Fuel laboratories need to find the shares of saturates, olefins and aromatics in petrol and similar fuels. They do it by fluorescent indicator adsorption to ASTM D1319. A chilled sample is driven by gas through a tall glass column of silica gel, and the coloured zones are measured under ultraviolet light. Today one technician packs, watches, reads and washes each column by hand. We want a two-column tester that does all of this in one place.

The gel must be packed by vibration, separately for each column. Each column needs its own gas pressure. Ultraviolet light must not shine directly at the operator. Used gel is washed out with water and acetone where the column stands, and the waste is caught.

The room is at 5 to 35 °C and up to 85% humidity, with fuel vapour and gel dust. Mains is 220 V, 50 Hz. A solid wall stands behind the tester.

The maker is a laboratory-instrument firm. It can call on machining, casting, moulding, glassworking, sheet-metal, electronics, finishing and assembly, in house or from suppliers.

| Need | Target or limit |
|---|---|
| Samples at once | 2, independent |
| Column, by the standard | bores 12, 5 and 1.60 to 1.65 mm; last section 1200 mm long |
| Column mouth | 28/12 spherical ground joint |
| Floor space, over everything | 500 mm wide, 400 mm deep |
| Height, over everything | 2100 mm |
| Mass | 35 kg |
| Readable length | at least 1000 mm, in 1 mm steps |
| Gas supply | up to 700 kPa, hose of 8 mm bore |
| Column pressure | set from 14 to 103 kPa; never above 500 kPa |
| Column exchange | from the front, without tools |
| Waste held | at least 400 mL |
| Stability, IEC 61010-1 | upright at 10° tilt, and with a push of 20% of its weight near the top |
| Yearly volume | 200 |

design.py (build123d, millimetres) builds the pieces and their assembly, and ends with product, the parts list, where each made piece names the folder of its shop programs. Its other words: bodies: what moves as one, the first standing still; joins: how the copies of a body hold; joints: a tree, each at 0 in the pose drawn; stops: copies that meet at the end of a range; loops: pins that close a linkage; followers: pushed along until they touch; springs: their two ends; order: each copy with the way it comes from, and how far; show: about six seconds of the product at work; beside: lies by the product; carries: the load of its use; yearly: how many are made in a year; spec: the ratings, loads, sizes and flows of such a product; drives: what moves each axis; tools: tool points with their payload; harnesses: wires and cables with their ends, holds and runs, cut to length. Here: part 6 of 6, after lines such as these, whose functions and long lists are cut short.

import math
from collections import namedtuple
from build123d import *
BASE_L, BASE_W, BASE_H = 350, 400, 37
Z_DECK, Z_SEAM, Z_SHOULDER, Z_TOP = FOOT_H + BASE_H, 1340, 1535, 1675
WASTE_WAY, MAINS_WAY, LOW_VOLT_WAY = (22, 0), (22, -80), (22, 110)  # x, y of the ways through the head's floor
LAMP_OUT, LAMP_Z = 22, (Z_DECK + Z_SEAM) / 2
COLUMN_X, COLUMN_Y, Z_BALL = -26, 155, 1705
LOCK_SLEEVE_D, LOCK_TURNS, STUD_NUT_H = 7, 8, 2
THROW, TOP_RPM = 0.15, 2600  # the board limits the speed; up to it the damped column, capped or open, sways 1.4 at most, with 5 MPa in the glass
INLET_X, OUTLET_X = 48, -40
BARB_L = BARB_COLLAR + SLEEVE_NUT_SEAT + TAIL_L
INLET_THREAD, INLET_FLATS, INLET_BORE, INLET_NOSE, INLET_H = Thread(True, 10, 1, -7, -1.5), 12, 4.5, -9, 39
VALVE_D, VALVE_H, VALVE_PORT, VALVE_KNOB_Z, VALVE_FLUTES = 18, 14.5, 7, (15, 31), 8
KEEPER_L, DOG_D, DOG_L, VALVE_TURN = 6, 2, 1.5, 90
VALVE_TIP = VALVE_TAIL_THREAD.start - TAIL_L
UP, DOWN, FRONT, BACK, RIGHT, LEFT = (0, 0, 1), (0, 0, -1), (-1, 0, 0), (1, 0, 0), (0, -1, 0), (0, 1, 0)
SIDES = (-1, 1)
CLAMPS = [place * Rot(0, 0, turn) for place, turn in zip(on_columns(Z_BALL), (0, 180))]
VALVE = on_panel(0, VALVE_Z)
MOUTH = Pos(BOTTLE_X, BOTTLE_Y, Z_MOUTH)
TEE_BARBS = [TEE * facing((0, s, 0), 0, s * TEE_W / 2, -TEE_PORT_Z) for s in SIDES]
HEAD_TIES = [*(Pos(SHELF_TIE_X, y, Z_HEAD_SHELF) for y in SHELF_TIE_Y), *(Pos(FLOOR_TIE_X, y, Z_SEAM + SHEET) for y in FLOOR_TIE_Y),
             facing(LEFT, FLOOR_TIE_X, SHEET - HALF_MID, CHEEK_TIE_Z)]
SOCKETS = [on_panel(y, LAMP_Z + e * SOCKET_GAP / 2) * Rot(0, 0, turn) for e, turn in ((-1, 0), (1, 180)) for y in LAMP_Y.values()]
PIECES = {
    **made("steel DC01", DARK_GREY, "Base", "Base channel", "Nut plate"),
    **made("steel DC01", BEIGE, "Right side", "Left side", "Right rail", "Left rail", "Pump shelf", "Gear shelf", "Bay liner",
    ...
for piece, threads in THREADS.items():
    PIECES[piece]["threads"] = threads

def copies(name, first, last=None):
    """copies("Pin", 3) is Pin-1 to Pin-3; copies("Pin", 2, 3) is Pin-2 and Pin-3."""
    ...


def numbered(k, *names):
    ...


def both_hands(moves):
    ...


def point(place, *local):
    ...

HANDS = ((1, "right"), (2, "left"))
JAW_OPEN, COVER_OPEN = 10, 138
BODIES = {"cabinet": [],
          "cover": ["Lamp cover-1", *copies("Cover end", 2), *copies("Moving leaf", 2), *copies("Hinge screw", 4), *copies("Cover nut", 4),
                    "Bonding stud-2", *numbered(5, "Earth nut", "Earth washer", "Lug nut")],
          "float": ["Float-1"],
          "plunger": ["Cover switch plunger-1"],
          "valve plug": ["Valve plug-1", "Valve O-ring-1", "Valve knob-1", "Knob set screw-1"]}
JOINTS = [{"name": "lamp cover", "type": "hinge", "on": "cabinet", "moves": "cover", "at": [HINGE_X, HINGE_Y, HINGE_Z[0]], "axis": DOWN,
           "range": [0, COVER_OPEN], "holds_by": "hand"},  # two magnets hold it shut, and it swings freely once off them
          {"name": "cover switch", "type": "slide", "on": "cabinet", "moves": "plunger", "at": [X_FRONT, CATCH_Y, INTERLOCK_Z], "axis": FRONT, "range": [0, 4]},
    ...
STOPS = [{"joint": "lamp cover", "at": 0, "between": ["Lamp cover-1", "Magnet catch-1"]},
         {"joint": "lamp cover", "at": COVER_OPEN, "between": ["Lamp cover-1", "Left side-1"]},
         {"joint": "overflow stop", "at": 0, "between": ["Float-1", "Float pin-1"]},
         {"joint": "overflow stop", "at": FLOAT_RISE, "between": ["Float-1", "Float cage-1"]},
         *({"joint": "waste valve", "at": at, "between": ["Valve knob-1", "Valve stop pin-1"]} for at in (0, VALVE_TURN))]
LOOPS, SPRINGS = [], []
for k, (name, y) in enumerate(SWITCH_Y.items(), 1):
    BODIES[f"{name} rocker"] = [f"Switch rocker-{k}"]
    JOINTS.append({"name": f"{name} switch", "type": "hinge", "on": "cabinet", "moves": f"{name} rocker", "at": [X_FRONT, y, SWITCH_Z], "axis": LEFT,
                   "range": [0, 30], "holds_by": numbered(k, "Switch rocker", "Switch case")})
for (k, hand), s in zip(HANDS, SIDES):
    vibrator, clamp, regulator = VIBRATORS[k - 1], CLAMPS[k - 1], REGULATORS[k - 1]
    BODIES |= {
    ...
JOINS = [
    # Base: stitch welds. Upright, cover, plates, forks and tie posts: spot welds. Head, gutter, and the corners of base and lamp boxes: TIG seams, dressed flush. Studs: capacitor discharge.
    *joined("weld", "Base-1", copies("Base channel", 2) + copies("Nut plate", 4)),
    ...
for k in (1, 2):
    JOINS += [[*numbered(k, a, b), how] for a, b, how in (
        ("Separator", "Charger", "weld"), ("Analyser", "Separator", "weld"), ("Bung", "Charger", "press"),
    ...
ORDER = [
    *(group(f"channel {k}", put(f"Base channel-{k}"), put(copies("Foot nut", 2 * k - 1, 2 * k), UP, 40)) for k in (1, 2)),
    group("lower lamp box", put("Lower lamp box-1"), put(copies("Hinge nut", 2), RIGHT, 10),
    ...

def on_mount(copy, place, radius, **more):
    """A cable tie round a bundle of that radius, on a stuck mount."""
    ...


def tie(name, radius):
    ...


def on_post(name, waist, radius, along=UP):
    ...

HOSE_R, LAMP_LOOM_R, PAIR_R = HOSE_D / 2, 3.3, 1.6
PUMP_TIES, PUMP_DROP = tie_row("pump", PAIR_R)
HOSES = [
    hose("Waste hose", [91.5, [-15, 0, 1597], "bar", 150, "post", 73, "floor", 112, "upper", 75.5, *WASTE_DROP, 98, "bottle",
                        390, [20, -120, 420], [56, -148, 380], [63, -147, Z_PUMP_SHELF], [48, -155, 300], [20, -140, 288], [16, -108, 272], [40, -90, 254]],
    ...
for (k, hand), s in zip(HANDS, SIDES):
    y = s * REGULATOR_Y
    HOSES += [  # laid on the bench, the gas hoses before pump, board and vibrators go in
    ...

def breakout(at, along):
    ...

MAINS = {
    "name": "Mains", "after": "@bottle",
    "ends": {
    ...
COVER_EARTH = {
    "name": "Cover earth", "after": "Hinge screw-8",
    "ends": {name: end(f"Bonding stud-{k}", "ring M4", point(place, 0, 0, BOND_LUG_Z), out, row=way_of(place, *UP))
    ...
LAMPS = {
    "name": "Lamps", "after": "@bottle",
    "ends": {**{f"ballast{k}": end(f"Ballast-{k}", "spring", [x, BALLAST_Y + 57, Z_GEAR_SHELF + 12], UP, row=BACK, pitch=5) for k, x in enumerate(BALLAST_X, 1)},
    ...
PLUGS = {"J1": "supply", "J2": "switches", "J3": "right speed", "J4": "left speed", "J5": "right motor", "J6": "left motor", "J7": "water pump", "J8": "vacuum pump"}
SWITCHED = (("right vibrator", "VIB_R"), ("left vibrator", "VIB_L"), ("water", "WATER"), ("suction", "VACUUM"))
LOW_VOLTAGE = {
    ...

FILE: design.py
    "holds": {"m": breakout([60, 105, 1415], FRONT), "f": breakout([-8, 50, 1395], FRONT), "u": breakout([84, 108, 1553], UP),
              "floor": on_post("low volt", 0, 2), "p": tie("low volt", 2), "gear": on_post("supply", 1, 1.8, LEFT), "pump": on_post("vacuum pump", 1, PAIR_R, BACK),
              **{f"post{k}": on_post(f"motor {k}", 1, PAIR_R) for k in (1, 2)},
              **{f"h{k}": on_mount(f"Head tie mount-{k}", place, PAIR_R) for k, place in enumerate(HEAD_TIES, 1)},
              **PUMP_TIES},
    "runs": [*([ref, length, "m"] for ref, length in zip(PLUGS, (80, 70, 60, 65, 85, 90, 80, 85))),
             {"via": ["m", 100, "f"], "cover": "ties"}, *(["f", length, name] for (name, _), length in zip(SWITCHED, (39, 46, 70, 50))),
             ["f", 115, [-45, 98, 1435], "speed2"], ["f", 75, "h5", 81, "h4", 98, [-50, -80, 1362], "h6", 70, [-58, -104, 1442], "speed1"],
             ["m", 140, "water pump"],
             {"via": ["m", 148, "u"], "cover": "ties"}, ["u", 64, "post2", 94, [102, 130, 1648], "motor2"],
             ["u", 45, "h3", 86, "h2", 86, "h1", 82, "post1", 94, [102, -130, 1648], "motor1"],
             {"via": ["m", 74, "floor", 130, [*LOW_VOLT_WAY, Z_SEAM], "p"], "cover": "ties"}, ["p", 120, "gear", 140, [80, -45, 1200], "supply"],
             ["p", 95.5, *PUMP_DROP, 115, "pump", 68, "vacuum pump"]],
    "wires": [["+24V", "supply.2", "J1.1", "AWG20 red", 1.5], ["GND", "supply.1", "J1.2", "AWG20 black", 1.5],
              *(wire for k, (name, net) in enumerate(SWITCHED) for wire in (["VBUS", f"J2.{2 * k + 1}", f"{name}.1", "AWG22 red", 0.45],
                                                                            [net, f"J2.{2 * k + 2}", f"{name}.2", "AWG22 orange", 0.45])),
              *([f"{net}_{side}", f"J{k + 2}.{pin}", f"speed{k}.{pin}", f"AWG26 {colour}", 0.02] for k, side in enumerate("RL", 1)
                for pin, (net, colour) in enumerate((("CHARGE", "yellow"), ("WIPER", "white"), ("DRAIN", "grey")), 1)),
              *(wire for k, side in enumerate("RL", 1) for wire in ([f"VIB_{side}", f"J{k + 4}.1", f"motor{k}.1", "AWG22 red", 0.35],
                                                                    [f"MOTOR_{side}", f"J{k + 4}.2", f"motor{k}.2", "AWG22 black", 0.35])),
              ["WATER", "J7.1", "water pump.1", "AWG22 red", 0.35], ["GND", "J7.2", "water pump.2", "AWG22 black", 0.35],
              ["VACUUM", "J8.1", "vacuum pump.1", "AWG22 red", 0.45], ["GND", "J8.2", "vacuum pump.2", "AWG22 black", 0.45]],
}

product = {
    "name": "Two-column FIA hydrocarbon type tester",
    "yearly": 200,
    "pieces": PIECES, "bodies": BODIES, "joins": JOINS, "joints": JOINTS, "stops": STOPS, "loops": LOOPS, "springs": SPRINGS, "order": ORDER,
    "harnesses": [*HOSES, MAINS, COVER_EARTH, LAMPS, LOW_VOLTAGE],
    "followers": [{"joint": "cover switch", "between": ["Cover switch plunger-1", "Lamp cover-1"], "toward": 1}],
    "drives": [{"joint": f"{hand} vibrator", "by": numbered(k, "Motor case", "Motor shaft"), "rated": 0.019, "peak": 0.05, "speed": 6 * TOP_RPM, "brake": False} for k, hand in HANDS],
    "tools": [{"on": f"Charger-{k}", "at": [COLUMN_X, s * COLUMN_Y, Z_BALL - 80], "payload_kg": 0.03} for k, s in zip((1, 2), SIDES)],  # gel, sample and alcohol
    "carries": [{"on": ["Ledge-1"], "newtons": 10}],  # the cup of wash water
    "show": [
        {"move": {"power switch": 30, **both_hands({"vibrator switch": 30, "speed": 200})}, "seconds": 0.5},
        {"move": both_hands({"vibrator": 2160}), "seconds": 1.3, "steady": True},
        {"move": {"ultraviolet switch": 30, **both_hands({"vibrator switch": 0, "regulator": 630, "gauge": 169})}, "seconds": 1},
        {"light": True, "seconds": 0.2},
        {"move": both_hands({"mark 1": -155, "mark 2": -120, "mark 3": 124, "mark 4": 95}), "seconds": 1.1},
        {"move": {"ultraviolet switch": 0, **both_hands({"regulator": 0, "gauge": 0})}, "seconds": 0.5},
        {"move": {"waste valve": VALVE_TURN, **both_hands({"lock": 360 * LOCK_TURNS})}, "seconds": 0.5},
        {"move": {"suction switch": 30, "water switch": 30, "light switch": 30, "lamp cover": 110, **both_hands({"clamp": JAW_OPEN})}, "seconds": 1.1},
        {"light": True, "seconds": 0.3},
    ],
    "beside": ["Mains plug-1"],
    "spec": {
        "grams": 24000,
        "size": [BASE_L, None, None],
        "watts": 600,
        "volts": 220, "rpm": TOP_RPM, "bar": 4, "range_c": [5, 35],
        "wetted": [name for k in (1, 2) for name in numbered(k, "Charger", "Separator", "Analyser", "Outlet tip", "Tip seal", "Frit", "Dip tube")] + copies("Bottle barb", 3)
        + numbered(1, "Upper suction hose", "Valve body", "Valve plug", "Valve O-ring", "Keeper screw", "Valve stub", "Hose plug", "Wash cuff", "Hose reducer", "Port disc",
                   "Bottle gasket", "Bottle", "Float cage", "Float", "Float pin", "Wash needle", "Needle hub"),
        "meets": ["gasoline", "isopropyl alcohol", "acetone", "water", "N2"],
        "mates": [*([f"Charger-{k}", "spherical joint 28/12", point(place, 0, 0, 0), UP] for k, place in enumerate(CLAMPS, 1)),
                  ["Gas inlet-1", "hose olive 8", [INLET_X, 0, Z_TOP + INLET_H], UP], ["Bottle cap-1", "GL45", point(MOUTH, 0, 0, 0), DOWN],
                  *([f"Lamp socket-{k}", "G13 lamp cap", point(place, 0, 0, LAMP_OUT), UP if k < 3 else DOWN] for k, place in enumerate(SOCKETS, 1)),
                  *([f"Gauge block-{k}", "M10x1"] for k in (1, 2))],
        "loads": [{"in": "Tee block-1", "bar": 7}, {"in": "Charger-1", "bar": 4.5}],  # the supply, and a regulator wound right up with its safety valve stuck shut
        "work": [{"drive": "right vibrator", "by": "motor", "out": "right shake", "travel": 2 * THROW, "newtons": 15, "rated": 19}],
        "flows": [
            {"of": "nitrogen", "bar": 7, "in": [INLET_X, 0, Z_TOP + INLET_H - 2], "out": point(TEE_BARBS[0], 0, 0, BARB_L - 2)},  # as far as the hose to the regulator
            # Gel slurry, sucked through at 0.6 bar below the air
            {"of": "water", "bar": 0.6, "in": point(VALVE, 0, 16, VALVE_PORT), "out": point(VALVE, 0, 0, VALVE_TIP + 2), "open": {"waste valve": 90}, "shut": {"waste valve": 0}, "bore": 2.5}],
    },
}
